Subject: Filling machine for cryovials

Hello,

Our cell banks fill cryovials by hand inside safety cabinets. It is slow, and open caps get mixed up. We want an automated benchtop cryovial filling system that takes a capped rack, opens the vials, fills them and closes each with its own cap. We expect to need 40 a year. This is a premium laboratory instrument: reliability comes before price.

The rack has the ANSI/SLAS footprint, 127.76 x 85.48 mm, and holds 24 vials, 4 x 6 at 18 mm, keyed against turning. Loaded, it weighs up to 1.5 kg. The caps have a 6 mm hexagon socket, and their tops stand 90, 70 or 50 mm above the rack's foot. They need up to 0.35 N m to open and must be closed to 0.25 to 0.40 N m. Doses run from 0.25 to 5 mL, and a rack should take no more than 150 seconds.

In the cabinet you have 900 mm of width, 400 mm of depth (plug and hoses apart) and 900 mm of height. The floor bears 75 kg. Power is 230 V through an IEC C14 inlet, 400 W at most. Medium arrives by silicone hose, 6 mm outside and 3.1 mm bore. A 10 mm vacuum line is there to draw off particles.

Everything that touches medium must come out as one closed set, without tools, for sterilising. Removed caps must not drip on the rack, and a spilled rack, 120 mL, must be caught in something that lifts out. Surfaces are wiped daily with mild disinfectant. Gloved hands will be close by, so nobody may reach the capping mechanism while it works. Anything pulled by hand must stand 100 N.

Our contract builder makes laboratory instruments, with general machining, sheet metal, printing and electronics assembly, and regular suppliers for castings, mouldings, springs and coatings.

Regards,
Head of Cell Banking

---

**One rack, two stations**

The time limit decides the capping principle. A cap needs about 3.6 turns, which at 60 rpm takes 3.6 s. A single spindle would spend 24 x 2 x 3.6 = 173 s on turning alone, more than the 150 s allowed. So I turn all 24 caps together. The caps stay on their spindles while the vials are filled, and each returns to its own vial.

Filling and capping can't share the space above the rack. Either the tools move over a fixed rack or the rack moves between them. The capping head comes to about 13.6 kg and needs cables; the shuttle with a full rack is 2.6 kg and needs none. I move the rack. A low dispenser stands on the left and a capping tower on the right, on one 750 x 320 mm base. The shuttle runs 460 mm on a 15 mm profile rail behind a ledge, sheltered from spills from above. A NEMA 17 stepper gives 45 N through a 40 mm per turn belt. Accelerating 2.6 kg at 2 m/s² takes 5 N, so most of that is margin for friction.

The head comes down 80 mm, always to the same place, and accepts cap tops 86 to 98 mm above the nest's floor. For shorter vials the operator stacks 21 mm risers in the nest: one gives 65 to 77 mm, two give 44 to 56 mm. That is simpler than a longer lift, because the magnets that later strip the caps stand at one fixed height.

**Twenty-four caps, one motor**

Gears at 18 mm pitch would need idlers between the spindles to turn them all the same way, and the first small teeth in the train would carry the torque of many caps. Instead each spindle is a steep screw of 20 mm lead, in a polymer nut held by a common drive plate. The plate travels 72 mm and every spindle makes 3.6 turns the same way.

Because the plate ties all spindles together, each needs its own torque limit. I use a wrap spring of 1.4 mm square 301 wire, coiled to 10.4 mm bore and stretched over a hardened 10.83 mm drum. Its preload is EI x (2/11.8 - 2/12.23), about 360 N mm. Over 3.4 greased turns at a friction of 0.10 it slips at about 0.32 N m. In the opening direction it winds tight and grips. The price is sensitivity: 0.02 mm in a diameter is 5% of the 0.43 mm stretch, and so of the torque. Springs are sorted, and each spindle cartridge must slip at 0.30 to 0.35 N m before it goes in.

Closing gives 0.7 x 20 / 2π, less the friction at the upper bush, or 1.86 N mm per newton on a nut, so 24 caps at 0.32 N m need 4,100 N. The 12:1 gearmotor gives 3.45 N m, of which the belt passes on about 95%. With 4 mm trapezoidal screws at 40% efficiency that becomes about 2,000 N, which stalls. Rolled ball screws at 90% give 4,600 N, and 5,800 N at the current limit. Two of them stand at opposite corners, with plain guide shafts at the others. Each ball nut carries 2.3 kN against a dynamic rating of 6.3 kN. At 300 rpm the plate moves at 20 mm/s. The force closes between the head's two 15 mm bearing plates; the rack feels only the caps' torque, 7.7 N m in all when closing, and the light springs of the tips.

The drive plate is 15 mm thick at the spindles, with a 12 mm deeper rim that passes round the clutches at the bottom of the stroke. I estimate about 0.2 mm of sag at full load, to be measured.

Each tip ends in a 5.85 mm hexagon and is sprung over 19 mm, so that it finds its socket while turning. A silicone ring holds the cap. To let go, two electromagnets hold a perforated stripper down while the head rises. The lift gives 450 N. Less 133 N of head weight and 46 N of stripper springs, that leaves about 11 N a cap. The ring's real grip must be tested against this.

The head rides on two 16 mm columns. Its Tr16 x 4 screw needs 450 x 0.004 / (2π x 0.4) = 0.72 N m from a 1.9 N m stepper, and locks itself, so there is no brake.

**Medium only inside the tubes**

Syringe pumps would bring valves and pistons to sterilise. In a peristaltic pump the medium stays inside tubes, with only a manifold and nozzles at their ends. Four tubes fill a row of four vials; the shuttle then steps 18 mm. Six rollers stand 60 degrees apart and the track covers 71 degrees, so at least one roller always closes each tube. The gap of 2.3 mm squeezes the two walls of 2.9 mm together.

A turn moves at most 1.3 mL per tube, so the smallest dose is little more than one roller's share. An index switch tells the controller where the rollers stand, so that it can allow for their pulses.

Track, cover and lever form a lid. The lever turns two hooks under pins and draws the lid down; open, it lifts right off. Manifold, tubes and nozzles then come out as one set after four thumb screws.

A drip tray slides under the held caps and pulls off its pins for washing. Two loose stainless pans lie below the rack, and a lip on the left one covers the gap between them.

**Forty machines a year**

Forty sets don't repay dies for covers or patterns for a cast frame. Plates are milled from 6061 and anodised, so bores and faces that must align come from few set-ups. Covers are laser-cut and bent from 2 mm 5052, with milled 6 mm lids welded on, then powder coated. Spindle parts reach 960 of each a year, which suits bar turning. Pieces that touch the medium are stainless, acetal or silicone. Motors, ball screws, rail, bearings, sensors and the 24 V supply are bought.

Looms run along the rear, and two hanging cables feed the head. The stop button cuts the motor rail through two relays in series. The head may go down only while a switch confirms the shuttle beneath it; in that position the shuttle's guard shuts the far end of a sheet tunnel in the entrance.

Base, rail and shuttle drive go together first, then the dispenser's chassis, the tower frame, the electronics and the lower cover. The head is built aside, with its 24 tested cartridges dropped in from above, and is lowered onto the columns. The pump and the remaining covers follow. The electronics draw out to the rear on their tray. The hood lifts off upward, so work on the head means taking the machine out of the cabinet. At 67 kg it must not be carried by hand: a lift truck raises it with flat forks in the 45 mm under its base, once the risers are out. They go in from the front, with their middles 240 and 640 mm from the left end, and the manual shows this. The tower's end is the heavier: by the parts' masses the machine balances at 28.5 kg m / 65 kg, about 440 mm from the left end and midway between the forks.

**Against the brief**

- Width: met, 778 mm with the lever swinging 26 mm past the left end.
- Depth: met, 325 mm over the mains switch. Height: met, 785 mm.
- Mass: met on paper at 67 kg, or 68.5 kg with a full rack, against 75 kg; to be weighed.
- Power: met, a 320 W supply, which with its losses takes 230 V x 1.6 A = 368 W of the 400 W.
- Rack, 1.5 kg and three cap heights: met with no, one or two risers.
- Closing torque: 0.30 to 0.35 N m by sorting, but not yet shown for all caps at once. At 0.35 the plate needs 4,500 of its 4,600 N, so the margin is thin; confirm with the real caps.
- Opening: met by calculation, 4,600 / 24 x 0.7 x 20 / 2π = 0.43 N m with all caps tight at once.
- Time: about 26 s of main moves and, for 5 mL doses, at least 9 s of pumping at full speed. Met by calculation; slower pouring and drip waits are to be timed.
- Doses: the range is met, accuracy is to be tested. The nozzles stay about 40 mm above the vial mouths, because they must clear the guard. Splashing is to be tested too.
- Closed set without tools, and supply hose: met. How the set's glued nozzles bear sterilising is to be tested. The vacuum line enters a plain 10 mm bore with nothing to grip it, so the port needs a push-in fitting or a clamp; its hold there is to be tested.
- Drips: met once the tray is out and covers the caps; for about 3.5 s before that, and again once the tray draws back, each cap hangs over its own vial. A drop can then still fall on the rack: is that acceptable to you? Spills: the pans are large enough, as each holds about 290 mL, but the need isn't met yet. Liquid can run from the nest along the shuttle plate's neck, through the 2 mm under the slot's lip, to the rail; the neck needs a raised edge. Liquid would pass the 1 mm gap between the pans and reach the base, so the left pan, which comes out first, has a lip with raised sides that reaches 9 mm past the right one's end.
- Hands: the guard shuts the entrance while the head works. The window ends 25 mm above the deck, and fingers would fit through there, so the skirt closes that gap down to the deck, which is wiped through the entrance. About 18 mm remain between the guard's foot and the skirt; a 12 mm test finger fits there, so the guard's foot must be widened toward the skirt, then tested with a probe before release. The shuttle itself can push with 70 N; what that does to a trapped finger is still to be worked out, and the motor's current set to suit.
- Lever at 100 N: met by calculation when shut; 12.8 N m at the cam gives 130 MPa in the 10 mm rod, against about 240. When open it rests on the edge of the 2 mm cover with about 0.5 kN; that end is to be tested. The pump's lid, the drip tray and the supply hose are pulled by hand too; their strength at 100 N has yet to be calculated or tried.
- Daily wiping: to be tested with the disinfectant, above all on the acrylic window.
- Cost: not costed.
- Reliability: not shown. An endurance run must tell how long wrap springs, polymer nuts and pump tubes last.

Nothing senses a single missing cap or clamps the rack. That keeps the head simple, but it stays open: either cap sensing and a rack clamp are added, or you agree that the operator must check the rack on removal. I need your answer on this.

design.py (build123d, millimetres) builds the pieces and their assembly, and ends with product, the parts list, where each made piece names the folder of its shop programs. Part 1 of 5:

FILE: design.py
"""Benchtop cryovial robot, 24 places: it uncaps a rack, fills it row by row and caps it again.
x runs from the rear to the front, y from the dispenser to the capping tower."""

import functools
import math

from build123d import *


UP, DOWN, FRONT, REAR, RIGHT, LEFT = (0, 0, 1), (0, 0, -1), (1, 0, 0), (-1, 0, 0), (0, 1, 0), (0, -1, 0)
PITCH = {3: 0.5, 4: 0.7, 5: 0.8, 6: 1.0, 8: 1.25}
CLEAR = {3: 3.4, 4: 4.5, 5: 5.5, 6: 6.6, 8: 9}
HEAD_ROOM = {3: 6.5, 4: 8, 5: 10, 6: 11, 8: 15}
CLINCH_HOLE = {3: 4.2, 4: 5.4}
LEAD_IN, PRESS, PLAY, END_PLAY, COVER_GAP = 0.5, 0.03, 0.05, 0.3, 0.3
EDGE_BREAK, THIN_EDGE_BREAK = 0.3, 0.2  # sheet pieces too long for the tumbler have their cut edges filed and brushed by hand before the coat
BEARINGS = {"684": (4, 9, 4, 5.6), "6000": (10, 26, 8, 15.1), "7000": (10, 26, 8, 15.1)}  # bore, outside, width, inner ring
SENSOR_D, SENSOR_L = 8, 30  # M8 x 1 inductive switches

# Base
LENGTH, DEPTH, HEIGHT = 750, 320, 785
FOOT_D, FOOT_H, FOOT_IN, PAD_H = 25, 45, 22, 3
BASE_T, BASE_R, DECK_T, DECK_X = 20, 25, 10, 165
Z_BASE = FOOT_H + BASE_T
Z_DECK = Z_BASE + DECK_T
PAN_X, PAN_Y, PAN_T, PAN_SIDE, PAN_END, PAN_GAP, PAN_LIP_L = (200, 302), (51, 699), 1, 21, 10, 1, 12
PAN_L = (PAN_Y[1] - PAN_Y[0] - PAN_GAP) / 2  # two pans, which meet under the nest
FEET = [(x, y) for x in (FOOT_IN, DEPTH - FOOT_IN) for y in (FOOT_IN, LENGTH - FOOT_IN)]
DECK_SCREWS = [(x, y) for x in (192, 311) for y in (60, 270, 480, 690)]
DECK_DOWELS = [(250, 25), (250, LENGTH - 25)]
DECK_SEAT_D, DECK_SEAT_DEPTH, DECK_SLOT_L = 6 + PLAY, 6, 10  # the left dowel places the deck; the right one stands in a slot and only aligns it
EARTHS = {  # each earth lead has a screw of its own in the base
    "Mains inlet": (30, 100), "Power supply": (30, 180), "Dispenser back": (30, 120), "Lower cover": (30, 78), "Housing": (30, 62), "Tower back": (34, 545), "Hood": (34, 525), "Skirt": (34, 565),
}
TAG_T, SPOT_D, SPOT_DEPTH = 0.8, 12, 0.3

# Covers
SHEET, FOLD_R, LID_T, LID_EDGE, SEAM = 2, 2, 6, 4, 1
X_WALL, X_LEDGE, CORNER_R, REAR_FLANGE = 176, 197, 20, 40
Z_LEDGE, Z_SEAM, Z_DISPENSER = 175, 258, 436
LEDGE_END, SLOT_Y, SLOT_TOP, LIP_H, LIP_T = 744, (52, 700), 103, 13, 1
LIP_SCREWS = [(y, SLOT_TOP + 6.5) for y in (56, 269, 483, 696)]
PANEL_Y, PANEL_KINK, PANEL_SLOPE, PANEL_MID = 222, 275, 13, 312
DISPLAY_W, DISPLAY_H, DISPLAY_S = 76, 28, 107
BUTTONS, BUTTON_D = [(x, 60) for x in (-32, 0, 32)], 12
PANEL_BOARD, PANEL_BOARD_S, PANEL_STANDOFF = (118, 114), 91, 16
PANEL_HOLES, PANEL_SOCKET = [(x, y) for x in (-54, 54) for y in (-52, 52)], (-25, -48)
DISPLAY_GAP, DISPLAY_HOLES = 3, [(x, y) for x in (-46.5, 46.5) for y in (-27.5, 27.5)]  # 20 x 4 LCD module, 98 x 60 with holes at 93 x 55, on four spacers
DISPLAY_SCREWS = [(x, DISPLAY_S - PANEL_BOARD_S + y) for x, y in DISPLAY_HOLES]
TOWER_Y0, TOWER_R, Z_HOOD, HOOD_LAP, HOOD_GAP, Z_ENTRANCE = 420, 35, 341, 21, 0.5, 257
TOWER_Y = (TOWER_Y0 + LENGTH) / 2
DISPENSER_END = TOWER_Y0 - SEAM / 2
SKIRT_IN = SHEET + HOOD_GAP
HOOD_SCREW = (206, 350)
WINDOW_Y, WINDOW_Z, WINDOW_T, PANE_Y, SILL_Z = (473, 672), 100, 5, (455, 695), 118
X_PANE = DEPTH - SKIRT_IN - SHEET - WINDOW_T
WINDOW_SCREWS, PILLAR_SCREWS = [(504, 321)], [(484, 110), (686, 139), (686, 321)]
WINDOW_STUDS = [(500, 351), (660, 351)]
STOP_BUTTON, RESET_BUTTON = (705, 206), (705, 180)
RACK_SENSOR_X, RACK_SENSOR_STUDS = 236, (264, 276)
HOLDER_Y, HOLDER_Z, HOLDER_T, HOLDER_KNOB, HOLDER_SCREW = (34, 86), (377, 421), 1.5, (50, 399), (75, 399)
GUIDE_Y, GUIDE_Z, GUIDE_SCREWS = 64, (306, 368), (313, 361)
INLET, INLET_HOLES, PORT, GROMMET, GROMMET_D = (150, 120), (-20, 20), (TOWER_Y, 290), (722, 193), 14
TOWER_HALF = (LENGTH - TOWER_Y0) / 2 - SKIRT_IN - SHEET
EARTH_STUDS = {  # on the inside of each cover, in a spot that is masked from the coat
    "Dispenser back": ((SHEET, EARTHS["Dispenser back"][1], 135), FRONT), "Lower cover": ((2 * SHEET, 14, 150), FRONT), "Housing": ((2 * SHEET, 14, 345), FRONT),
    "Tower back": ((SHEET, EARTHS["Tower back"][1], 135), FRONT), "Hood": ((2 * SHEET, TOWER_Y0 + 14, 670), FRONT), "Skirt": ((175, TOWER_Y + TOWER_HALF, 300), LEFT),
}

# Shuttle: its drive lies behind the ledge
SHUTTLE_Y, SHUTTLE_RANGE, RACK_X = 306, (-156, 304), 250
NEST_W, NEST_L, NEST_T, NEST_POCKET, SHUTTLE_T = 94, 168, 8, 4, 8
RACK_W, RACK_L, RACK_PLAY, RELIEF_R = 85.48, 127.76, 0.3, 3.2  # ANSI/SLAS 1-2004 footprint
RISER_H, RISER_L, RISER_WINDOW, RISERS = 21, 136, (60, 100), [(110, 300), (110, 450)]  # they lie under the base while 5 mL vials are run
NEST_DOWELS, NEST_SCREWS = [(0, -75), (0, 75)], [(0, -10), (0, 10)]
GUARD_T, GUARD_Z, GUARD_SCREWS = 3, (86, 225), (-30, 30)
RAIL_X, RAIL_Y, RAIL_L, RAIL_W, RAIL_PITCH, BLOCK_L, BLOCK_W, BLOCK_H, BLOCK_HOLE = 176, 120, 520, 15, 40, 60, 32, 16, 12.5  # MGN15H
RAIL_HOLES = [RAIL_Y + RAIL_PITCH * (k + 0.5) for k in range(RAIL_L // RAIL_PITCH)]
BLOCK_HOLES = [(x, y) for x in (-BLOCK_HOLE, BLOCK_HOLE) for y in (-BLOCK_HOLE, BLOCK_HOLE)]
DATUM_D, DATUM_L = 4, 12  # dowels: the rail is screwed down against two in the deck, and the block against two in the shuttle plate
RAIL_DATUMS = [(RAIL_X + (RAIL_W + DATUM_D) / 2, y) for y in (RAIL_Y + RAIL_PITCH, RAIL_Y + RAIL_L - RAIL_PITCH)]
BLOCK_DATUMS = [(RAIL_X + (BLOCK_W + DATUM_D) / 2 - RACK_X, y) for y in (-20, 20)]
BUFFER_D = 16
BUFFERS = [(RAIL_X, RAIL_Y - BUFFER_D / 2), (RAIL_X, RAIL_Y + RAIL_L + BUFFER_D / 2)]
Z_SHUTTLE = Z_DECK + BLOCK_H
BELT_X, BELT_W, BELT_T, PULLEY_R, PULLEY_TURN, MOTOR_Y, IDLER_Y = 150, 6, 1.4, 6.11, 40, 85, 715  # 1300 mm belt, 2 mm pitch, 20 teeth
Z_PULLEY = Z_SHUTTLE + SHUTTLE_T - PULLEY_R
CLAMP_SCREWS, BELT_SQUEEZE, IDLER_SET_UP = [(x, y) for x in (-6.5, 6.5) for y in (-10, 10)], 0.3, 3
BRACKET_X, BRACKET_T = 128, 10
HOME_Y, STATION_Y = SHUTTLE_Y + SHUTTLE_RANGE[0], TOWER_Y + BLOCK_L / 2 - 2  # the second switch trips 2 before the rack is under the head
BRACKET_FEET = {MOTOR_Y: 20, IDLER_Y: 8, HOME_Y: 8, STATION_Y: 8}  # middle: half the screws' spacing
REST_X, REST_L, REST_T, REST_GAP = (285, 315), 80, 4, 0.4
REST_SCREWS = [(310.5, TOWER_Y + v) for v in (-30, 30)]

# Dispenser chassis and electrics
FRAME_T, FRAME_FEET, CROWN_SCREWS = 12, (50, 100), (25, 100)
UPRIGHT_Y, CHASSIS_TOP = (30, 209), 426
X_BULKHEAD, BULKHEAD_Y, BULKHEAD_Z, BULKHEAD_SCREWS = X_WALL - SHEET - FRAME_T, (20, 219), 235, (255, 410)
UPRIGHT_REAR_SCREWS = (100, 230, 290, 400)
X_TRAY, TRAY_END, TRAY_TOP, TRAY_SCREW_X, TRAY_SCREWS, TRAY_REAR_SCREWS = 98, 414, 416, 114, (125, 240, 390), (100, 250, 390)
SUPPLY_AT, SUPPLY_HOLES = (300, 178), [(y, z) for y in (-25, 25) for z in (-75, 75)]
BOARD, BOARD_AT, BOARD_STANDOFF, BOARD_T = (170, 116), (313, 354), 10, 1.6
BOARD_HOLES = [(x, y) for x in (-80, 0, 80) for y in (-53, 53)]
SOCKETS = {  # on the control board: power along its lower edge, signals along the upper
    **{name: (x, -44) for name, x in (("pump motor", 66), ("shuttle motor", 44), ("lift motor", 22), ("tray motor", 0), ("supply", -24), ("left magnet", -44), ("right magnet", -55), ("gear motor", -68))},
    **{name: (x, 44) for name, x in (("shuttle home", 70), ("shuttle station", 58), ("pump index", 46), ("pump shut", 34), ("panel", 20), ("tray home", 6), ("lift home", -6), ("rack", -18), ("head", -36), ("reset", -54), ("stop", -64))},
}
STEPPERS = {14: (35, 28, 22, 5, 21, 13), 17: (42, 48, 22, 5, 24, 15.5), 23: (57, 76, 38.1, 6.35, 21, 23.57)}  # NEMA: side, length, pilot, shaft, its length, hole
STOOL_W, STOOL_H, STOOL_BORE, INDEX_Z = 60, 55, 32, 8
COUPLING_Z, COUPLING_D, HUB_L, CROSS_T, TENON_W = 15, 25, 11, 8, 5  # Oldham

# Tower frame, lift and drip tray, about the tower's middle plane
SIDE_X, Z_CROWN, CROWN_T, CROWN_X = 120, 600, 20, (6, 160)
SIDE_REAR_SCREWS, GLANDS, GLAND_L, RISER_X = (100, 290, 380, 570), [(62, 310), (42, 310)], 22, 34
SKIRT_SCREWS = {-1: [(108, 275), (108, 325)], 1: [(x, z) for x in (24, 108) for z in (100, 325)]}
COLUMN_X, COLUMN_V, COLUMN_D, COLUMN_SEAT, COLLAR_H = 120, 105, 16, 4, 11
LIFT, LIFT_LEAD, LIFT_SCREW_L, CAP_T, SPACER_H = 80, 4, 215, 3, 7
Z_SHELF, SHELF_SCREWS, SHELF_FRONT_SCREWS = 228, (30, 100), (-125, 125)
DRIP_X, DRIP_L, DRIP_W, DRIP_H, DRIP_T, DRIP_TRAVEL, Z_DRIP = 8, 184, 108, 9, 2, 102, 238
SLIDE_L, SLIDE_W, TRAY_PINS, TRAY_PIN_D, TRAY_PIN_L, TRAY_MAGNET = 90, 120, (-40, 40), 5, 20, (6, 3)
DRIP_GUIDE_V, DRIP_GUIDE_H, DRIP_GUIDE_SCREWS = 66, 23, (-66, 0, 66)
MODULE, PINION_TEETH, PINION_X, TEETH_W, BACKLASH = 1, 18, 122, 8, 0.1
PINION_R = MODULE * PINION_TEETH / 2
RACK_SPAN, RACK_BACK, RACK_SCREW_V, RACK_SCREWS = (-110, 14), 10, 5.5, (-100, -66, -32)
LUG, LUG_D, DRIP_SENSOR = (20, -35), 10, (24, 38)
DRIP_STOPS = [(LUG[0] - LUG_D / 2 - 3, LUG[1]), (LUG[0] + DRIP_TRAVEL + LUG_D / 2 + 3, LUG[1])]
MAGNET_V, MAGNET_D, MAGNET_H, MAGNET_LEAD = 93.5, 32, 22, (158, 120)
ARM_X, ARM_W, ARM_SCREWS, ARM_STUDS = 140, 20, (148, 166), (190, 222)
TUNNEL_T, TUNNEL_X, TUNNEL_STEP, TUNNEL_END, TUNNEL_WING = 1.5, (X_WALL + 0.5, 298), 471, 503, 199

# Capping head, about the middle of the spindles under its lower plate
Z_HEAD, PLATE_T, HEAD_GAP, HEAD_U, HEAD_V = 351, 15, 123, (-155, 46), 128
TOP_Z = PLATE_T + HEAD_GAP
VIAL_PITCH, CAP_RISE = 18, 5  # with the head down, tips and stripper take caps whose tops stand 86 to 98 over the nest's floor
SPINDLES = [(VIAL_PITCH * (i - 1.5), VIAL_PITCH * (j - 2.5)) for j in range(6) for i in range(4)]
DRIVE_SCREWS, SUPPORT_SHAFTS, GEARMOTOR = [(26, 78), (-26, -78)], [(26, -78), (-26, 78)], (-79.3, 0)  # the triangle takes a 510 mm belt
STROKE, DRIVE_LEAD, SPINDLE_LEAD, DRIVE_PLATE_Z, DRIVE_PLATE_V, SHAFT_D, SHAFT_SEAT = 72, 4, 20, 117, 105, 12, 3
DRIVE_RIM, CLUTCH_ROOM = 12, 8  # the rim under the drive plate, and how far it keeps from the outer spindles' axes
BALL_NUT_D, BALL_NUT_L, BALL_FLANGE_D, BALL_FLANGE_W, BALL_FLANGE_T, BALL_HOLES_R = 28, 36, 48, 40, 10, 19  # ball nut SFU1604, flange to DIN 69051-5
HEAD_PULLEY_R, PULLEY_GAP, PULLEY_H, PULLEY_HUB, PULLEY_BORE = 18.53, 1, 25, 7, 10  # HTD 5M, 24 teeth
KEY_W, KEY_L, KEY_SEAT = 3, 22, 1.8  # DIN 6885
BEARING_LIP, SHIM_T = 3, 0.2  # the upper bearings lie close under the belt
UPPER_BEARING_Z = TOP_Z + PLATE_T - BEARING_LIP - BEARINGS["7000"][2]
HEAD_PULLEY_Z = TOP_Z + PLATE_T + PULLEY_GAP
MOTOR_PLATE_T, MOTOR_SUNK, MOTOR_SET_UP, MOTOR_CLAMPS = 3, 7, (-1.5, 4), [(-92, -36), (-92, 36)]
MOTOR_Z = TOP_Z + PLATE_T - MOTOR_SUNK
BELT_GUARD_U, BELT_GUARD_W, BELT_GUARD_H, BELT_GUARD_T = (-105, 51), 208, 28, 1
GUARD_POSTS, GUARD_POST_H = [(-80, -85), (-80, 85), (38, -58)], 32
NUT_D, NUT_SQUARE, NUT_CORNER, NUT_FLANGE, KEEPER_T = 14, 15, 4.5, 2.5, 3
KEEPER_SCREWS = [(u * VIAL_PITCH, v * VIAL_PITCH) for u in (-1, 1) for v in (-2, 0, 2)]
COLUMN_U = COLUMN_X - RACK_X
WEB_V, WEB_U, WEB_SCREWS, LIMIT_U = 63, (-150, -56), (-140, -90), -66
LIMIT_Z = (DRIVE_PLATE_Z + PLATE_T - 3.5, DRIVE_PLATE_Z - STROKE + 3.5)  # the switches trip 3.5 before the stops
HOME_POST = (-140, 42)
JUNCTION_U, JUNCTION_V, JUNCTION_Z, JUNCTION_SCREWS = (-153, -115), (-50, -16), PLATE_T + 12, [(-147, -22), (-121, -44)]
BUSH_FLANGE, SLEEVE_D, JOURNAL_D, LOWER_BUSH_D, UPPER_BUSH_D, GUIDE_BUSH_D = 1.5, 10, 6, 13, 9, 17
BUSH_Z, THRUST_D, THRUST_H = PLATE_T + BUSH_FLANGE, 17, 5  # thrust ball bearing F10-17M
CLUTCH_Z, CLUTCH_D, CLUTCH_FLANGE, DRUM_D, DRUM_H, WHEEL_H, PILOT_L = BUSH_Z + THRUST_H, 13.8, 2, 10.8, 6, 11, 6
WRAP_WIRE, WRAP_PITCH, WRAP_TURNS, WRAP_BORE, HUB_GRIP = 1.4, 1.45, 7, 10.4, 0.1  # square wire, coiled smaller than the drum: it closes a cap to 0.32 N m and then slips
WHEEL_Z = CLUTCH_Z + CLUTCH_FLANGE + DRUM_H
TIP_Z, TIP_L, TIP_BODY, TIP_D, TIP_SHANK, TIP_AF, TIP_SPIGOT, TIP_TRAVEL, TIP_PIN = -88, 61, 20, 8, 6, 5.85, 6, 19, 51  # for caps with a 6 mm hexagon socket
TIP_SLOT_W = 2.4  # clears the free ends of a coiled spring pin ISO 8750 2 x 8
RING_BORE, RING_CORD, RING_ROOT, RING_GROOVE, RING_Z = 4, 1, 4.3, 1.3, 3.8
SLEEVE_L = CLUTCH_Z - TIP_Z - TIP_BODY - TIP_TRAVEL
TIP_SPRING = dict(wire=0.5, outer=5.4, active_coils=26, free_length=60, fitted_length=38)
STRIPPER_Z, STRIPPER_T, STRIPPER_U, STRIPPER_V, STRIPPER_TRAVEL, SUPPORT_T, ROD_V = -70, 1.5, 42, 58, 20, 5, 116
STRIPPER_SCREWS = [(u, v) for u in (-28, 28) for v in (-STRIPPER_V - 10, STRIPPER_V + 10)]
STRIPPER_SPRING = dict(wire=1.1, outer=15.6, active_coils=8, free_length=66, fitted_length=42)

# Pump, about its rotor at the housing's wall: x toward the tower, y up, z toward the front
PUMP_Y, PUMP_Z, PUMP_V, PUMP_TOP, PUMP_BOTTOM, PUMP_R, PUMP_L = 152, 304, 60, 74, -36, 45, 140
PUMP_SLOT_W, PUMP_SLOT_END, PUMP_NOTCH = 11, 118, (-34, 15)
REAR_CHEEK_T, FRONT_CHEEK_T = 22, 12
FRONT_CHEEK_Z = PUMP_L - SHEET - FRONT_CHEEK_T
PUMP_MID, PUMP_SPAN = (REAR_CHEEK_T + FRONT_CHEEK_Z) / 2, FRONT_CHEEK_Z - REAR_CHEEK_T
COVER_L, COVER_SCREW_W, COVER_SCREWS = PUMP_L - SHEET + COVER_GAP, 26.5, {-1: (9, 119), 1: (29, 119)}
LEVER_PIVOT, LEVER_ANGLE, LEVER_SWING, LEVER_D, LEVER_L, GRIP_D, GRIP_L = (-40, 42), 31, 146.5, 10, 138, 16, 58
CHANNELS = [VIAL_PITCH * (i - 1.5) for i in range(4)]  # the pump's inside from here on
ROLLERS, ROLLER_D, ROLLER_ORBIT, ROLLER_L, DISC_D, DISC_T, DISC_SEAT = 6, 14, 19, 82, 51, 8, 14
TUBE_D, TUBE_BORE, TUBE_WRAP, TUBE_W, TUBE_BEND, TRACK_R = 6, 3.1, 37, 17, 25, 28.3  # the rollers squeeze both walls to 2.3
FERRULE_D, FERRULE_L, TUBE_STOP_V, TUBE_STOP_D, TUBE_STOP_L = 6.9, 7, 42, 9, 6
TRACK_V, TRACK_W, RIDGE_V, RIDGE_W, WALL_V, WALL_R, WALL_Z, WING_V, WING_Z, LID_LIFT = PUMP_V - SHEET, (23, 30), (-18, 24), 36, -10, 13.5, 34, -48.5, -70, 60
LID_KEY_V, LID_KEY_W, LID_KEY, LID_KEY_SEAT = -18, 42, (8, 7, 40), 4  # DIN 6885
CAM_D, CAM_THROW, CAM_PAST_CENTRE, HOOK_R, HOOK_MOUTH, ROD_SEAT, GRIP_SEAT = 20, 3.5, 8, 8, 3.6, 0.5, 20
CATCH_D, CATCH_L, CATCH_PROUD = 6, 14, 6
CATCH = (LEVER_PIVOT[0], LEVER_PIVOT[1] + CAM_THROW + CATCH_D / 2 - HOOK_R + PLAY)
PLUNGER_D, PLUNGER_L, PLUNGER_BALL, PLUNGER_Z, DIMPLE_D = 8, 16, 4.5, 40, 3.5
PILOT_SEAT, PILOT_PROUD, FLOOR_T, FLOOR_W, FLOOR_TOP, FLOOR_SCREWS = 4, 3, 1.5, -30, 10, [(45, -30), (45, 30)]
BAR_V, INLET_BAR_V, OUTLET_BAR_V, LEVER_STOP_W = 34, -54, 56, 9
INLET_BAR_SCREWS, OUTLET_BAR_SCREWS = [(-49, 1), (-39, 1)], [(45, 5), (39, -22)]
CHEEK_SCREWS, SHUT_SENSOR = [(-42, -12), (42, -9), (0, 63), (22, 52)], (41, TRACK_W[0] + 0.5)
MANIFOLD_V, MANIFOLD_W, MANIFOLD_L, GALLERY_V, MANIFOLD_SCREW_W, BARB_L, BARB_NOSE = -46, (-5, 21.5), 66, -41.5, 1, 5, 8
NOZZLE_V, NOZZLE_D, NOZZLE_WALL, NOZZLE_TOP, NOZZLE_BEND, NOZZLE_ANGLE, NOZZLE_RUNS = 80, 3.6, 0.6, -20, 12, 6, (40, 10)
NOZZLE_BAR_W, NOZZLE_BAR_L, NOZZLE_BAR_T, NOZZLE_BAR_TOP = (-44, -32), 96, 6, -8
THUMB_W, NOZZLE_SET_UP, THUMB_Z, MANIFOLD_SCREW_Z = -19, 4, (-41, 41), (-VIAL_PITCH, VIAL_PITCH)


# Sketches and features that many pieces share

def polar(r, degrees, centre=(0, 0)):
    return centre[0] + r * math.cos(math.radians(degrees)), centre[1] + r * math.sin(math.radians(degrees))


def ring_of(r, count, start=0, centre=(0, 0)):
    return [polar(r, start + 360 * k / count, centre) for k in range(count)]


def square_of(half, centre=(0, 0)):
    return [(centre[0] + a, centre[1] + b) for a in (-half, half) for b in (-half, half)]


def at_x(x, points):
    return [(x, y, z) for y, z in points]


def at_y(y, points):
    return [(x, y, z) for x, z in points]


def at_z(z, points):
    return [(x, y, z) for x, y in points]


def facing(points, way):
    return [Plane(p, z_dir=way).location for p in points]


def outline(corners, plane=Plane.XY):
    """A sketch through corners (x, y) or (x, y, radius)."""
    points, edges, ends = [Vector(c[0], c[1]) for c in corners], [], []
    for k, (p, corner) in enumerate(zip(points, corners)):
        if len(corner) == 2 or not corner[2]:
            ends.append((p, p))
            continue
        a, b = (points[k - 1] - p).normalized(), (points[(k + 1) % len(points)] - p).normalized()
        half, r = math.radians(a.get_angle(b)) / 2, corner[2]
        ends.append((p + a * (r / math.tan(half)), p + b * (r / math.tan(half))))
        edges.append(Edge.make_three_point_arc(ends[-1][0], p + (a + b).normalized() * (r / math.sin(half) - r), ends[-1][1]))
    edges += [Edge.make_line(ends[k - 1][1], ends[k][0]) for k in range(len(ends)) if (ends[k - 1][1] - ends[k][0]).length > 1e-6]
    return plane * Face(Wire(edges))


def rectangle(x0, x1, y0, y1, r=0, plane=Plane.XY):
    return outline([(x0, y0, r), (x1, y0, r), (x1, y1, r), (x0, y1, r)], plane)


def folded(path, t, plane=Plane.XY):
    """The section of a bent sheet: one skin runs through path, and the metal lies to its left."""
    ways = [(Vector(b[0], b[1]) - Vector(a[0], a[1])).normalized() for a, b in zip(path, path[1:])]
    other = []
    for corner, before, after in zip(path, ways[:1] + ways, ways + ways[-1:]):
        shift = Vector(-before.Y - after.Y, before.X + after.X) * (t / (1 + before.dot(after)))
        radius = corner[2] - math.copysign(t, before.cross(after).Z) if len(corner) > 2 else 0
        other.append((corner[0] + shift.X, corner[1] + shift.Y, radius))
    return outline([*path, *other[::-1]], plane)


def across(y):
    return Plane.XZ.offset(-y)


def block(x0, x1, y0, y1, z0, z1, mode=Mode.ADD):
    with Locations((x0, y0, z0)):
        Box(x1 - x0, y1 - y0, z1 - z0, align=Align.MIN, mode=mode)


def cut(*box):
    block(*box, mode=Mode.SUBTRACT)


def boss(points, way, d, length, mode=Mode.ADD):
    with Locations(*facing(points, way)):
        Cylinder(d / 2, length, align=(Align.CENTER, Align.CENTER, Align.MIN), mode=mode)


def drill(points, way, d, depth):
    boss(points, way, d, depth, Mode.SUBTRACT)


def countersink(points, way, d, mouth, angle=90):
    with Locations(*facing(points, way)):
        Cone(mouth / 2, d / 2, (mouth - d) / 2 / math.tan(math.radians(angle / 2)), align=(Align.CENTER, Align.CENTER, Align.MIN), mode=Mode.SUBTRACT)


def seat(points, way, d, depth, lead=LEAD_IN):
    drill(points, way, d, depth)
    countersink(points, way, d, d + 2 * lead)


def dowel_hole(points, way, d, depth):
    """Reamed, and ending in the drill's point."""
    seat(points, way, d, depth)
    countersink([Vector(p) + Vector(way) * depth for p in points], way, 0, d, 118)


def tap(points, way, m, depth):
    """A blind thread, with the tapping drill's run-on under it."""
    drill(points, way, m, depth)
    drill(points, way, m - PITCH[m], depth + 2 * PITCH[m])


def bearing_seat(points, way, name, depth=None, lead=LEAD_IN):
    _, outside, width, _ = BEARINGS[name]
    seat(points, way, outside - (0.01 if outside < 18 else 0.02), depth or width, lead)


def stud_hole(cover, origin=(0, 0, 0)):
    at, inward = EARTH_STUDS[cover]
    drill([Vector(at) - Vector(origin)], -Vector(inward), 4, SHEET)


def counterbore(points, way, m, through, depth=None):
    drill(points, way, CLEAR[m], through)
    drill(points, way, HEAD_ROOM[m], depth or m + 0.5)


def stepped(steps, z=0, edge=0.3):
    """The half section of a shaft of (diameter, length) steps up the z axis; corners that an end sees are chamfered."""
    radii, corners = [0, *(d / 2 for d, _ in steps), 0], [(0, z)]
    for k, (_, length) in enumerate(steps, 1):
        r = radii[k]
        low, high = (min(edge, length / 3) * (r - max(rest) >= 2 * edge) for rest in (radii[:k], radii[k + 1:]))
        corners += [(r - low, z), (r, z + low)][not low:] + [(r, z + length - high), (r - high, z + length)][not high:]
        z += length
    return outline([*corners, (0, z)], Plane.XZ)


def hexagon(flats, z=0):
    return outline(ring_of(flats / math.sqrt(3), 6), Plane.XY.offset(z))


def break_edges(size, on_skin):
    """Chamfers the cut edges of the sheet's skin on which a point lies, all but its round holes. Size 0 leaves the piece as cut."""
    if not size:
        return
    skin = [face for face in faces() if face.is_inside(on_skin)]
    for face in skin:
        for edge in face.edges().filter_by(GeomType.LINE):
            skin += [other for other in faces() if other not in skin and edge in other.edges() and other.normal_at(edge @ 0.5).dot(face.normal_at(edge @ 0.5)) > 0.999]
    rim = [edge for face in skin for edge in face.edges()]
    chamfer([edge for edge in rim if rim.count(edge) == 1 and not edge.is_closed], size)


def open_pan(length, width, t, side, end):
    """A floor with four folded walls; the long ones run along x."""
    rim, half = 2.5 * t, width / 2
    extrude(folded([(-half, side), (-half, 0, 2 * t), (half, 0, 2 * t), (half, side)], t, Plane.YZ.offset(rim)), length - 2 * rim, dir=FRONT)
    extrude(folded([(0, end), (0, 0, 2 * t), (length, 0, 2 * t), (length, end)], t, across(rim - half)), width - 2 * rim, dir=RIGHT)
    for y in (-half, half - t):
        block(0, length, y, y + t, rim, side)
    for x in (0, length - t):
        block(x, x + t, 1.2 * t - half, half - 1.2 * t, rim, end)


# Base

def make_base_plate():
    side_y = [TOWER_Y + s * (TOWER_HALF - FRAME_T / 2) for s in (-1, 1)]
    frame_feet = [(x, y) for y in (*UPRIGHT_Y, *side_y) for x in FRAME_FEET]
    columns = [(COLUMN_X, TOWER_Y + s * COLUMN_V) for s in (-1, 1)]
    with BuildPart() as p:
        extrude(outline([(0, 0, 4), (DEPTH, 0, BASE_R), (DEPTH, LENGTH, BASE_R), (0, LENGTH, 4)]), BASE_T, dir=UP)
        tap(at_z(0, FEET), UP, 8, 13)
        for points, m, depth in ((DECK_SCREWS, 4, 5.5), (frame_feet, 5, None), (bracket_feet(), 4, None), (columns, 8, None)):
            counterbore(at_z(0, points), UP, m, BASE_T, depth)
            countersink(at_z(0, points), UP, HEAD_ROOM[m], HEAD_ROOM[m] + 2 * EDGE_BREAK)
        seat(at_z(BASE_T, columns), DOWN, COLUMN_D, COLUMN_SEAT)
        dowel_hole(at_z(BASE_T, DECK_DOWELS), DOWN, 6, 12)
        drill(at_z(BASE_T, EARTHS.values()), DOWN, SPOT_D, SPOT_DEPTH)  # bare faces, masked from the anodising
        tap(at_z(BASE_T - SPOT_DEPTH, EARTHS.values()), DOWN, 4, 11)
    return p.part


def bracket_feet():
    return [(BRACKET_X + BRACKET_T / 2, y + s * half) for y, half in BRACKET_FEET.items() for s in (-1, 1)]


def make_deck():
    with BuildPart() as p:
        extrude(outline([(DECK_X, 0), (DEPTH, 0, BASE_R), (DEPTH, LENGTH, BASE_R), (DECK_X, LENGTH)]), DECK_T, dir=UP)
        extrude(rectangle(PAN_X[0] - 1, PAN_X[1] + 1, PAN_Y[0] - 1, PAN_Y[1] + 1, 3.2), DECK_T, dir=UP, mode=Mode.SUBTRACT)
        tap(at_z(0, DECK_SCREWS), UP, 4, 6.7)
        dowel_hole(at_z(0, DECK_DOWELS[:1]), UP, DECK_SEAT_D, DECK_SEAT_DEPTH)
        with BuildSketch(), Locations(DECK_DOWELS[1]):
            SlotOverall(DECK_SLOT_L, DECK_SEAT_D, rotation=90)
        extrude(amount=DECK_SEAT_DEPTH, mode=Mode.SUBTRACT)
        chamfer(edges(Select.LAST).group_by(Axis.Z)[0], LEAD_IN)
        drill([(RAIL_X, y, 0) for y in RAIL_HOLES], UP, 3, DECK_T)
        drill(at_z(0, BUFFERS + REST_SCREWS), UP, 4, DECK_T)
        seat(at_z(DECK_T, RAIL_DATUMS), DOWN, DATUM_D, DECK_T, 0.3)
    return p.part


def make_foot():
    with BuildPart() as p:
        revolve(stepped([(FOOT_D, FOOT_H - PAD_H), (6.2, 2.5), (8, 8.5)], PAD_H - FOOT_H, 0.8))
    return p.part


def make_spill_pan(edge=THIN_EDGE_BREAK):
    """It lies loose in the deck. With the shuttle under the head the left one lifts out, and the right one slides along after it."""
    half, r = (PAN_X[1] - PAN_X[0]) / 2, 2 * PAN_T
    with BuildPart() as p:
        extrude(folded([(-half, PAN_SIDE), (-half, 0, r), (half, 0, r), (half, PAN_SIDE)], PAN_T, Plane.XZ), PAN_L, dir=RIGHT)
        for z in (0, PAN_T):
            break_edges(edge, (0, PAN_L / 2, z))
    return p.part


def make_pan_end():
    half = (PAN_X[1] - PAN_X[0]) / 2 - PAN_T
    with BuildPart() as p:
        extrude(outline([(-half, PAN_T, PAN_T), (half, PAN_T, PAN_T), (half, PAN_END), (-half, PAN_END)], Plane.XZ), PAN_T, dir=RIGHT)
    return p.part


def make_pan_lip():
    """Stands on the left pan's end, and carries a spill over the gap into the right pan."""
    half, high = (PAN_X[1] - PAN_X[0]) / 2 - PAN_T - END_PLAY, PAN_SIDE - PAN_END
    with BuildPart() as p:
        extrude(folded([(-half, high), (-half, 0, 2 * PAN_T), (half, 0, 2 * PAN_T), (half, high)], PAN_T, Plane.XZ), PAN_LIP_L, dir=RIGHT)
    return p.part


REST_H = Z_SHUTTLE - REST_GAP - Z_DECK


def make_nest_rest():
    """Reaches over the spill pan's edge, and catches the shuttle if the head is driven onto a rack."""
    with BuildPart() as p:
        extrude(rectangle(*REST_X, -REST_L / 2, REST_L / 2, 3), REST_H, dir=UP)
        cut(REST_X[0], PAN_X[1] + 1, -REST_L / 2, REST_L / 2, 0, REST_H - REST_T)
        drill([(x, y - TOWER_Y, 0) for x, y in REST_SCREWS], UP, CLEAR[4], REST_H)
    return p.part


# Shuttle

def make_shuttle_plate():
    u, v, tail, neck = NEST_W / 2, NEST_L / 2, BELT_X - 10 - RACK_X, BLOCK_L / 2
    with BuildPart() as p:
        extrude(outline([(-u, -v), (u, -v), (u, v, 4), (-u, v, 4), (-u, neck, 7), (tail, neck, 3), (tail, -neck, 3), (-u, -neck, 7)]), SHUTTLE_T, dir=UP)
        counterbore(at_z(SHUTTLE_T, square_of(BLOCK_HOLE, (RAIL_X - RACK_X, 0))), DOWN, 3, SHUTTLE_T)
        drill([(BELT_X - RACK_X + x, y, 0) for x, y in CLAMP_SCREWS], UP, 3, SHUTTLE_T)
        drill(at_z(0, NEST_SCREWS), UP, 4, SHUTTLE_T)
        seat(at_z(SHUTTLE_T, NEST_DOWELS), DOWN, 5, SHUTTLE_T)
        seat(at_z(SHUTTLE_T, BLOCK_DATUMS), DOWN, DATUM_D, SHUTTLE_T, 0.3)
        tap([(x, -v, SHUTTLE_T / 2) for x in GUARD_SCREWS], RIGHT, 4, 10.5)
    return p.part


def rack_pocket(top):
    """Its corners are relieved, so that it takes a rack of any corner radius."""
    u, v, inset = RACK_W / 2 + RACK_PLAY, RACK_L / 2 + RACK_PLAY, RELIEF_R - 1
    extrude(rectangle(-u, u, -v, v, RELIEF_R, Plane.XY.offset(top)), NEST_POCKET, dir=DOWN, mode=Mode.SUBTRACT)
    drill([(a * (u - inset), b * (v - inset), top) for a, b in square_of(1)], DOWN, 2 * RELIEF_R, NEST_POCKET)
    chamfer(faces().sort_by(Axis.Z)[-1].inner_wires()[0].edges(), 1)


def make_nest():
    floor = NEST_T - NEST_POCKET
    with BuildPart() as p:
        extrude(rectangle(-NEST_W / 2, NEST_W / 2, -NEST_L / 2, NEST_L / 2, 4), NEST_T, dir=UP)
        rack_pocket(NEST_T)
        seat(at_z(0, NEST_DOWELS), UP, 5 + PLAY, NEST_T)
        drill(at_z(0, NEST_SCREWS), UP, CLEAR[4], floor)
        countersink(at_z(floor, NEST_SCREWS), DOWN, CLEAR[4], 9)
    return p.part


RISER_FOOT = NEST_POCKET + 0.5


def make_riser():
    """Stands in the nest, or in another riser: one lifts racks of 65 to 77 mm to the head, two lift racks of 44 to 56."""
    u, v, top = RACK_W / 2 + RACK_PLAY - 2 * PLAY, RACK_L / 2 + RACK_PLAY - 2 * PLAY, RISER_H + NEST_POCKET
    with BuildPart() as p:
        extrude(rectangle(-u, u, -v, v, 4), RISER_FOOT, dir=UP)
        extrude(rectangle(-NEST_W / 2, NEST_W / 2, -RISER_L / 2, RISER_L / 2, 4, Plane.XY.offset(RISER_FOOT)), top - RISER_FOOT, dir=UP)
        rack_pocket(top)
        extrude(rectangle(-RISER_WINDOW[0] / 2, RISER_WINDOW[0] / 2, -RISER_WINDOW[1] / 2, RISER_WINDOW[1] / 2, 10), RISER_H, dir=UP, mode=Mode.SUBTRACT)
    return p.part


def make_guard():
    """Shuts the far end of the entrance tunnel while the head works."""
    z0, z1 = (z - Z_SHUTTLE for z in GUARD_Z)
    with BuildPart() as p:
        extrude(rectangle(-NEST_W / 2, NEST_W / 2, z0, z1, 4, Plane.XZ), GUARD_T, dir=LEFT)
        drill([(x, 0, SHUTTLE_T / 2) for x in GUARD_SCREWS], LEFT, CLEAR[4], GUARD_T)
    return p.part


def make_belt_clamp():
    with BuildPart() as p:
        extrude(rectangle(-10, 10, -16, 16, 2), 4, dir=UP)
        cut(-BELT_W / 2 - 0.2, BELT_W / 2 + 0.2, -16, 16, 0, BELT_T - BELT_SQUEEZE)
        drill(at_z(0, CLAMP_SCREWS), UP, CLEAR[3], 4)
    return p.part


def upright_bracket(half, high, feet):
    extrude(outline([(-half, 0), (half, 0), (half, high, 4), (-half, high, 4)], Plane.YZ), BRACKET_T, dir=FRONT)
    tap([(BRACKET_T / 2, s * feet, 0) for s in (-1, 1)], UP, 4, 11)


def make_motor_bracket():
    z = Z_PULLEY - Z_BASE
    with BuildPart() as p:
        upright_bracket(26, z + 22, BRACKET_FEET[MOTOR_Y])
        seat([(0, 0, z)], FRONT, STEPPERS[17][2], BRACKET_T)  # NEMA 17
        counterbore(at_x(BRACKET_T, square_of(STEPPERS[17][5], (0, z))), REAR, 3, BRACKET_T)
    return p.part


def make_idler_bracket():
    """The idler is set along its slot to tension the belt, by one screw that faces the tower's rear panel."""
    z, r = Z_PULLEY - Z_BASE, CLEAR[5] / 2
    with BuildPart() as p:
        upright_bracket(14, z + 10, BRACKET_FEET[IDLER_Y])
        extrude(rectangle(-IDLER_SET_UP - r, IDLER_SET_UP + r, z - r, z + r, r, Plane.YZ), BRACKET_T, dir=FRONT, mode=Mode.SUBTRACT)
    return p.part


def make_sensor_bracket():
    z = Z_SHUTTLE + SHUTTLE_T / 2 - Z_BASE
    with BuildPart() as p:
        upright_bracket(14, z + 10, BRACKET_FEET[HOME_Y])
        drill([(0, 0, z)], FRONT, SENSOR_D, BRACKET_T)
    return p.part


# Dispenser chassis

def make_upright():
    top, rear, half = CHASSIS_TOP - Z_BASE, 2 * SHEET, FRAME_T / 2
    with BuildPart() as p:
        extrude(outline([(rear, 0), (BRACKET_X - 2, 0), (BRACKET_X - 2, 65, 10), (X_BULKHEAD, 100, 10), (X_BULKHEAD, top), (rear, top)], across(-half)), FRAME_T, dir=RIGHT)
        for z0, z1 in ((30, 150), (180, 310)):
            extrude(rectangle(22, 92, z0, z1, 12, across(-half)), FRAME_T, dir=RIGHT, mode=Mode.SUBTRACT)
        tap([(x, 0, 0) for x in FRAME_FEET], UP, 5, 12)
        tap([(X_BULKHEAD, 0, z - Z_BASE) for z in BULKHEAD_SCREWS], REAR, 5, 11)
        tap([(rear, 0, z - Z_BASE) for z in UPRIGHT_REAR_SCREWS], FRONT, 4, 10)
        drill([(TRAY_SCREW_X, -half, z - Z_BASE) for z in TRAY_SCREWS], RIGHT, CLEAR[4], FRAME_T)
    return p.part


def on_wall(points):
    """Points of the pump, as y and z on the dispenser's front."""
    return [(PUMP_Y + v, PUMP_Z + w) for v, w in points]


def make_bulkhead():
    with BuildPart() as p:
        extrude(rectangle(*BULKHEAD_Y, BULKHEAD_Z, CHASSIS_TOP, 3, Plane.YZ), FRAME_T, dir=FRONT)
        counterbore([(FRAME_T, y, z) for y in UPRIGHT_Y for z in BULKHEAD_SCREWS], REAR, 5, FRAME_T)
        seat(at_x(FRAME_T, on_wall([(0, 0)])), REAR, STOOL_BORE, FRAME_T)
        drill(at_x(0, on_wall([SHUT_SENSOR])), FRONT, 18, FRAME_T)
        drill(at_x(0, on_wall(CHEEK_SCREWS)), FRONT, CLEAR[5], FRAME_T)
        drill(at_x(0, [*on_wall(square_of(STEPPERS[23][5])), HOLDER_KNOB]), FRONT, 5, FRAME_T)
        drill(at_x(0, [HOLDER_SCREW, *((GUIDE_Y, z) for z in GUIDE_SCREWS)]), FRONT, 3, FRAME_T)
    return p.part


def make_motor_stool():
    """Carries a NEMA 23 motor over its coupling, on the lift and on the pump. The window shows the tenons going home."""
    with BuildPart() as p:
        extrude(rectangle(-STOOL_W / 2, STOOL_W / 2, -STOOL_W / 2, STOOL_W / 2, 4), STOOL_H, dir=UP)
        seat([(0, 0, 0)], UP, STOOL_BORE, STOOL_H)
        seat([(0, 0, STOOL_H)], DOWN, STEPPERS[23][2], 3)
        drill(at_z(0, square_of(STEPPERS[23][5])), UP, CLEAR[5], STOOL_H)
        drill([(0, STOOL_W / 2, COUPLING_Z + HUB_L + CROSS_T / 2)], LEFT, 20, STOOL_W / 2)
        drill([(0, -STOOL_W / 2, INDEX_Z)], RIGHT, SENSOR_D, STOOL_W / 2)
    return p.part


def board_holes():
    return [(BOARD_AT[0] - x, BOARD_AT[1] + y) for x, y in BOARD_HOLES]


def supply_holes():
    return [(SUPPLY_AT[0] + y, SUPPLY_AT[1] + z) for y, z in SUPPLY_HOLES]


def make_electronics_tray():
    """Draws out to the rear with supply and board, which bares the panel board."""
    y0, y1 = UPRIGHT_Y[1] + FRAME_T / 2, TRAY_END - SHEET
    path = [(2 * SHEET, y1 - 24), (2 * SHEET, y1, FOLD_R), (X_TRAY, y1, FOLD_R), (X_TRAY, y0, FOLD_R + SHEET), (TRAY_SCREW_X + 10, y0)]
    with BuildPart() as p:
        extrude(folded(path, SHEET, Plane.XY.offset(Z_BASE)), TRAY_TOP - Z_BASE, dir=UP)
        extrude(rectangle(16, 84, 130, 334, 10, across(y1)), SHEET, dir=RIGHT, mode=Mode.SUBTRACT)
        drill([(TRAY_SCREW_X, y0, z) for z in TRAY_SCREWS], RIGHT, CLINCH_HOLE[4], SHEET)
        drill(at_x(X_TRAY, supply_holes()), FRONT, CLEAR[4], SHEET)
        drill(at_x(X_TRAY, board_holes()), FRONT, CLINCH_HOLE[3], SHEET)
        drill([(SHEET, TRAY_END - 15, z) for z in TRAY_REAR_SCREWS], FRONT, CLINCH_HOLE[4], SHEET)
    return p.part


def make_control_board():
    with BuildPart() as p:
        extrude(rectangle(-BOARD[0] / 2, BOARD[0] / 2, -BOARD[1] / 2, BOARD[1] / 2), BOARD_T, dir=UP)
        drill(at_z(0, BOARD_HOLES), UP, 3.2, BOARD_T)
    return p.part


def make_panel_board():
    with BuildPart() as p:
        extrude(rectangle(-PANEL_BOARD[0] / 2, PANEL_BOARD[0] / 2, -PANEL_BOARD[1] / 2, PANEL_BOARD[1] / 2), BOARD_T, dir=UP)
        drill(at_z(0, PANEL_HOLES + DISPLAY_SCREWS), UP, 3.2, BOARD_T)
    return p.part


# Covers

PANEL = Plane((X_WALL, PANEL_MID, PANEL_KINK), x_dir=RIGHT, z_dir=(math.cos(math.radians(PANEL_SLOPE)), 0, math.sin(math.radians(PANEL_SLOPE))))
PANEL_OUT, PANEL_IN = tuple(PANEL.z_dir), tuple(-PANEL.z_dir)
Z_WRAP = Z_DISPENSER - LID_T
X_PANEL_TOP = X_WALL - (Z_WRAP - PANEL_KINK) * math.tan(math.radians(PANEL_SLOPE))
X_SLIT, Z_SLIT = X_WALL - CORNER_R - 4, PANEL_KINK - 5


def on_panel(points, depth=0):
    return [tuple(PANEL.from_local_coords((x, s, -depth))) for x, s in points]


def panel_standoffs():
    return [(x, PANEL_BOARD_S + y) for x, y in PANEL_HOLES]


def dispenser_wrap(x, end, z):
    """Rear flange, left wall, round corner and a front wall at x."""
    return folded([(SHEET, REAR_FLANGE), (SHEET, 0, FOLD_R + SHEET), (x, 0, CORNER_R), (x, end)], SHEET, Plane.XY.offset(z))

def make_lower_cover(edge=EDGE_BREAK):
    top = Z_SEAM - SEAM / 2
    with BuildPart() as p:
        extrude(dispenser_wrap(X_LEDGE, LEDGE_END, Z_BASE), Z_LEDGE - SHEET - Z_BASE, dir=UP)
        extrude(dispenser_wrap(X_WALL, LEDGE_END, Z_LEDGE - SHEET), top - Z_LEDGE + SHEET, dir=UP)
        cut(X_SLIT, X_WALL, 0, LEDGE_END, Z_LEDGE - SHEET, Z_LEDGE)
        cut(DECK_X - SEAM / 2, X_LEDGE, 0, LEDGE_END, Z_BASE, Z_DECK)
        cut(X_WALL, X_LEDGE, *SLOT_Y, Z_DECK, SLOT_TOP)
        cut(X_SLIT, X_WALL, DISPENSER_END, LEDGE_END, Z_SHELF - SEAM, top)
        drill(at_x(X_LEDGE, LIP_SCREWS), REAR, CLINCH_HOLE[3], SHEET)
        drill([(X_WALL, TOWER_Y + v, Z_SHELF - FRAME_T / 2) for v in SHELF_FRONT_SCREWS], REAR, CLEAR[3], SHEET)
        drill(at_x(X_WALL, [GROMMET]), REAR, GROMMET_D, SHEET)
        drill([(SHEET, UPRIGHT_Y[0], z) for z in UPRIGHT_REAR_SCREWS if z < Z_SEAM], FRONT, CLEAR[4], SHEET)
        stud_hole("Lower cover")
        break_edges(edge, (50, 0, Z_LEDGE))
    return p.part


def make_ledge(edge=EDGE_BREAK):
    with BuildPart() as p:
        extrude(outline([(X_SLIT, 0), (X_LEDGE, 0, CORNER_R), (X_LEDGE, LEDGE_END), (X_WALL - SHEET, LEDGE_END), (X_WALL - SHEET, CORNER_R - 1), (X_SLIT, 10)]), SHEET, dir=UP)
        break_edges(edge, (X_WALL, LEDGE_END / 2, SHEET))
    return p.part


def make_slot_lip(edge=THIN_EDGE_BREAK):
    z = SLOT_TOP - 2 * LIP_T
    with BuildPart() as p:
        extrude(folded([(-8, z), (LIP_T, z, 2 * LIP_T), (LIP_T, SLOT_TOP + LIP_H)], LIP_T, across(SLOT_Y[0] + 0.5)), SLOT_Y[1] - SLOT_Y[0] - 1, dir=RIGHT)
        drill(at_x(0, LIP_SCREWS), FRONT, CLEAR[3], LIP_T)
        break_edges(edge, (LIP_T, sum(SLOT_Y) / 2, SLOT_TOP + LIP_H / 2))
    return p.part


def make_housing(edge=EDGE_BREAK):
    bottom, tab = Z_SEAM + SEAM / 2, PANEL_Y + SHEET
    with BuildPart() as p:
        extrude(dispenser_wrap(X_WALL, DISPENSER_END, bottom), Z_WRAP - bottom, dir=UP)
        cut(X_SLIT, X_WALL, PANEL_Y, DISPENSER_END, Z_SLIT, Z_WRAP)
        extrude(folded([(X_WALL, Z_SLIT), (X_WALL, PANEL_KINK, FOLD_R + SHEET), (X_PANEL_TOP, Z_WRAP)], SHEET, across(tab)), DISPENSER_END - tab, dir=RIGHT)
        extrude(rectangle(-DISPLAY_W / 2, DISPLAY_W / 2, DISPLAY_S - DISPLAY_H / 2, DISPLAY_S + DISPLAY_H / 2, 1.5, PANEL), SHEET, dir=PANEL_IN, mode=Mode.SUBTRACT)
        drill(on_panel(BUTTONS), PANEL_IN, BUTTON_D + 1, SHEET)
        drill(on_panel(panel_standoffs()), PANEL_IN, CLINCH_HOLE[3], SHEET)
        drill(at_x(X_WALL, on_wall([(0, 0)])), REAR, STOOL_BORE + 2, SHEET)
        drill(at_x(X_WALL, on_wall([SHUT_SENSOR])), REAR, 18, SHEET)
        drill(at_x(X_WALL, [*on_wall(CHEEK_SCREWS), HOLDER_KNOB]), REAR, 6, SHEET)
        drill(at_x(X_WALL, [HOLDER_SCREW, *((GUIDE_Y, z) for z in GUIDE_SCREWS)]), REAR, 4, SHEET)
        drill([(SHEET, UPRIGHT_Y[0], z) for z in UPRIGHT_REAR_SCREWS if z > Z_SEAM], FRONT, CLEAR[4], SHEET)
        stud_hole("Housing")
        break_edges(edge, (50, 0, PANEL_KINK))
    return p.part


def make_panel_cheek():
    """Closes the step between the upright front and the leaning panel."""
    with BuildPart() as p:
        extrude(outline([(X_WALL - SHEET, Z_SLIT), (X_WALL, Z_SLIT), (X_WALL, Z_WRAP), (X_PANEL_TOP - SHEET, Z_WRAP), (X_WALL - SHEET, PANEL_KINK)], Plane.XZ), SHEET, dir=RIGHT)
    return p.part


def lid(corners):
    extrude(outline(corners), LID_T, dir=UP)
    fillet(faces().sort_by(Axis.Z)[-1].edges(), LID_EDGE)


def make_housing_lid():
    step = PANEL_Y + SHEET
    with BuildPart() as p:
        lid([(0, 0, 5), (X_WALL, 0, CORNER_R), (X_WALL, step, 5), (X_PANEL_TOP, step, 7), (X_PANEL_TOP, DISPENSER_END, 5), (0, DISPENSER_END, 5)])
    return p.part


def make_skirt(edge=EDGE_BREAK):
    """Under the window it reaches down to the deck, so that no finger gets in below the pane."""
    half, x, r, top = TOWER_HALF + SHEET, DEPTH - SKIRT_IN, TOWER_R - SKIRT_IN, Z_HOOD + HOOD_LAP
    y0, y1 = TOWER_Y - half, TOWER_Y + half
    window = [(WINDOW_Y[0], SILL_Z - 6), (WINDOW_Y[0] + 6, SILL_Z), (WINDOW_Y[1], SILL_Z, 2), (WINDOW_Y[1], Z_HOOD, 2), (WINDOW_Y[0], Z_HOOD, 2)]
    with BuildPart() as p:
        extrude(folded([(90, y0), (x, y0, r), (x, y1, r), (SHEET, y1)], SHEET, Plane.XY.offset(Z_BASE)), top - Z_BASE, dir=UP)
        cut(0, x, y0, WINDOW_Y[0], Z_BASE, Z_ENTRANCE)
        extrude(outline(window, Plane.YZ.offset(x)), SHEET, dir=REAR, mode=Mode.SUBTRACT)
        cut(DECK_X - SEAM / 2, x, y0, y1, Z_BASE, Z_DECK)
        cut(0, 7, y0, y1, Z_HOOD - 2, top)
        drill(at_x(x, PILLAR_SCREWS), REAR, CLEAR[4], SHEET)
        drill(at_x(x, WINDOW_STUDS), REAR, 4, SHEET)
        drill(at_x(x, [STOP_BUTTON, RESET_BUTTON]), REAR, BUTTON_D + 0.3, SHEET)
        drill([(RACK_SENSOR_X, y0, z) for z in RACK_SENSOR_STUDS], RIGHT, 3, SHEET)
        stud_hole("Skirt")
        for s in (-1, 1):
            drill(at_y(TOWER_Y + s * half, SKIRT_SCREWS[s]), (0, -s, 0), CLEAR[4], SHEET)
            drill(at_y(TOWER_Y + s * half, [HOOD_SCREW]), (0, -s, 0), CLINCH_HOLE[4], SHEET)
        break_edges(edge, (x, TOWER_Y, top - 5))
    return p.part


def make_window():
    with BuildPart() as p:
        extrude(rectangle(*PANE_Y, WINDOW_Z, Z_HOOD + HOOD_LAP - 1, 2, Plane.YZ), WINDOW_T, dir=FRONT)
        drill(at_x(0, WINDOW_SCREWS + PILLAR_SCREWS + WINDOW_STUDS), FRONT, 5, WINDOW_T)
    return p.part


def make_window_frame():
    y0, r = PANE_Y[0] - 2 * SHEET, FOLD_R + SHEET
    with BuildPart() as p:
        extrude(folded([(-12, y0), (0, y0, r), (0, PANE_Y[1])], SHEET, Plane.XY.offset(WINDOW_Z)), Z_HOOD + HOOD_LAP - 1 - WINDOW_Z, dir=UP)
        extrude(rectangle(WINDOW_Y[0] + 21, WINDOW_Y[1] + 4, 0, 308, 8, Plane.YZ), SHEET, dir=REAR, mode=Mode.SUBTRACT)
        drill(at_x(0, WINDOW_SCREWS + PILLAR_SCREWS), REAR, CLINCH_HOLE[4], SHEET)
        drill(at_x(0, WINDOW_STUDS), REAR, CLEAR[4], SHEET)
    return p.part


def make_hood(edge=EDGE_BREAK):
    half, r, high = (LENGTH - TOWER_Y0) / 2, FOLD_R + SHEET, HEIGHT - LID_T - Z_HOOD
    path = [(SHEET, 22 - half), (SHEET, -half, r), (DEPTH, -half, TOWER_R), (DEPTH, half, TOWER_R), (SHEET, half, r), (SHEET, half - 22)]
    with BuildPart() as p:
        extrude(folded(path, SHEET), high, dir=UP)
        stud_hole("Hood", (0, TOWER_Y, Z_HOOD))
        for s in (-1, 1):
            drill([(HOOD_SCREW[0], s * half, HOOD_SCREW[1] - Z_HOOD)], (0, -s, 0), CLEAR[4], SHEET)
            drill([(SHEET, s * (TOWER_HALF - FRAME_T / 2), z - Z_HOOD) for z in SIDE_REAR_SCREWS if z > Z_HOOD], FRONT, CLEAR[4], SHEET)
        break_edges(edge, (DEPTH, 0, high / 2))
    return p.part


def make_hood_lid():
    half = (LENGTH - TOWER_Y0) / 2
    with BuildPart() as p:
        lid([(0, -half, 5), (DEPTH, -half, TOWER_R), (DEPTH, half, TOWER_R), (0, half, 5)])
    return p.part


def vents(y, z, count):
    """A row of upright slots in a rear panel"""
    for k in range(count):
        middle = y + 10 * (k - (count - 1) / 2)
        extrude(rectangle(middle - 2, middle + 2, z - 25, z + 25, 2, Plane.YZ), SHEET, dir=FRONT, mode=Mode.SUBTRACT)


def dispenser_rear_screws():
    return [(UPRIGHT_Y[0], z) for z in UPRIGHT_REAR_SCREWS] + [(TRAY_END - 15, z) for z in TRAY_REAR_SCREWS]


def tower_rear_screws():
    return [(TOWER_Y + s * (TOWER_HALF - FRAME_T / 2), z) for s in (-1, 1) for z in SIDE_REAR_SCREWS]
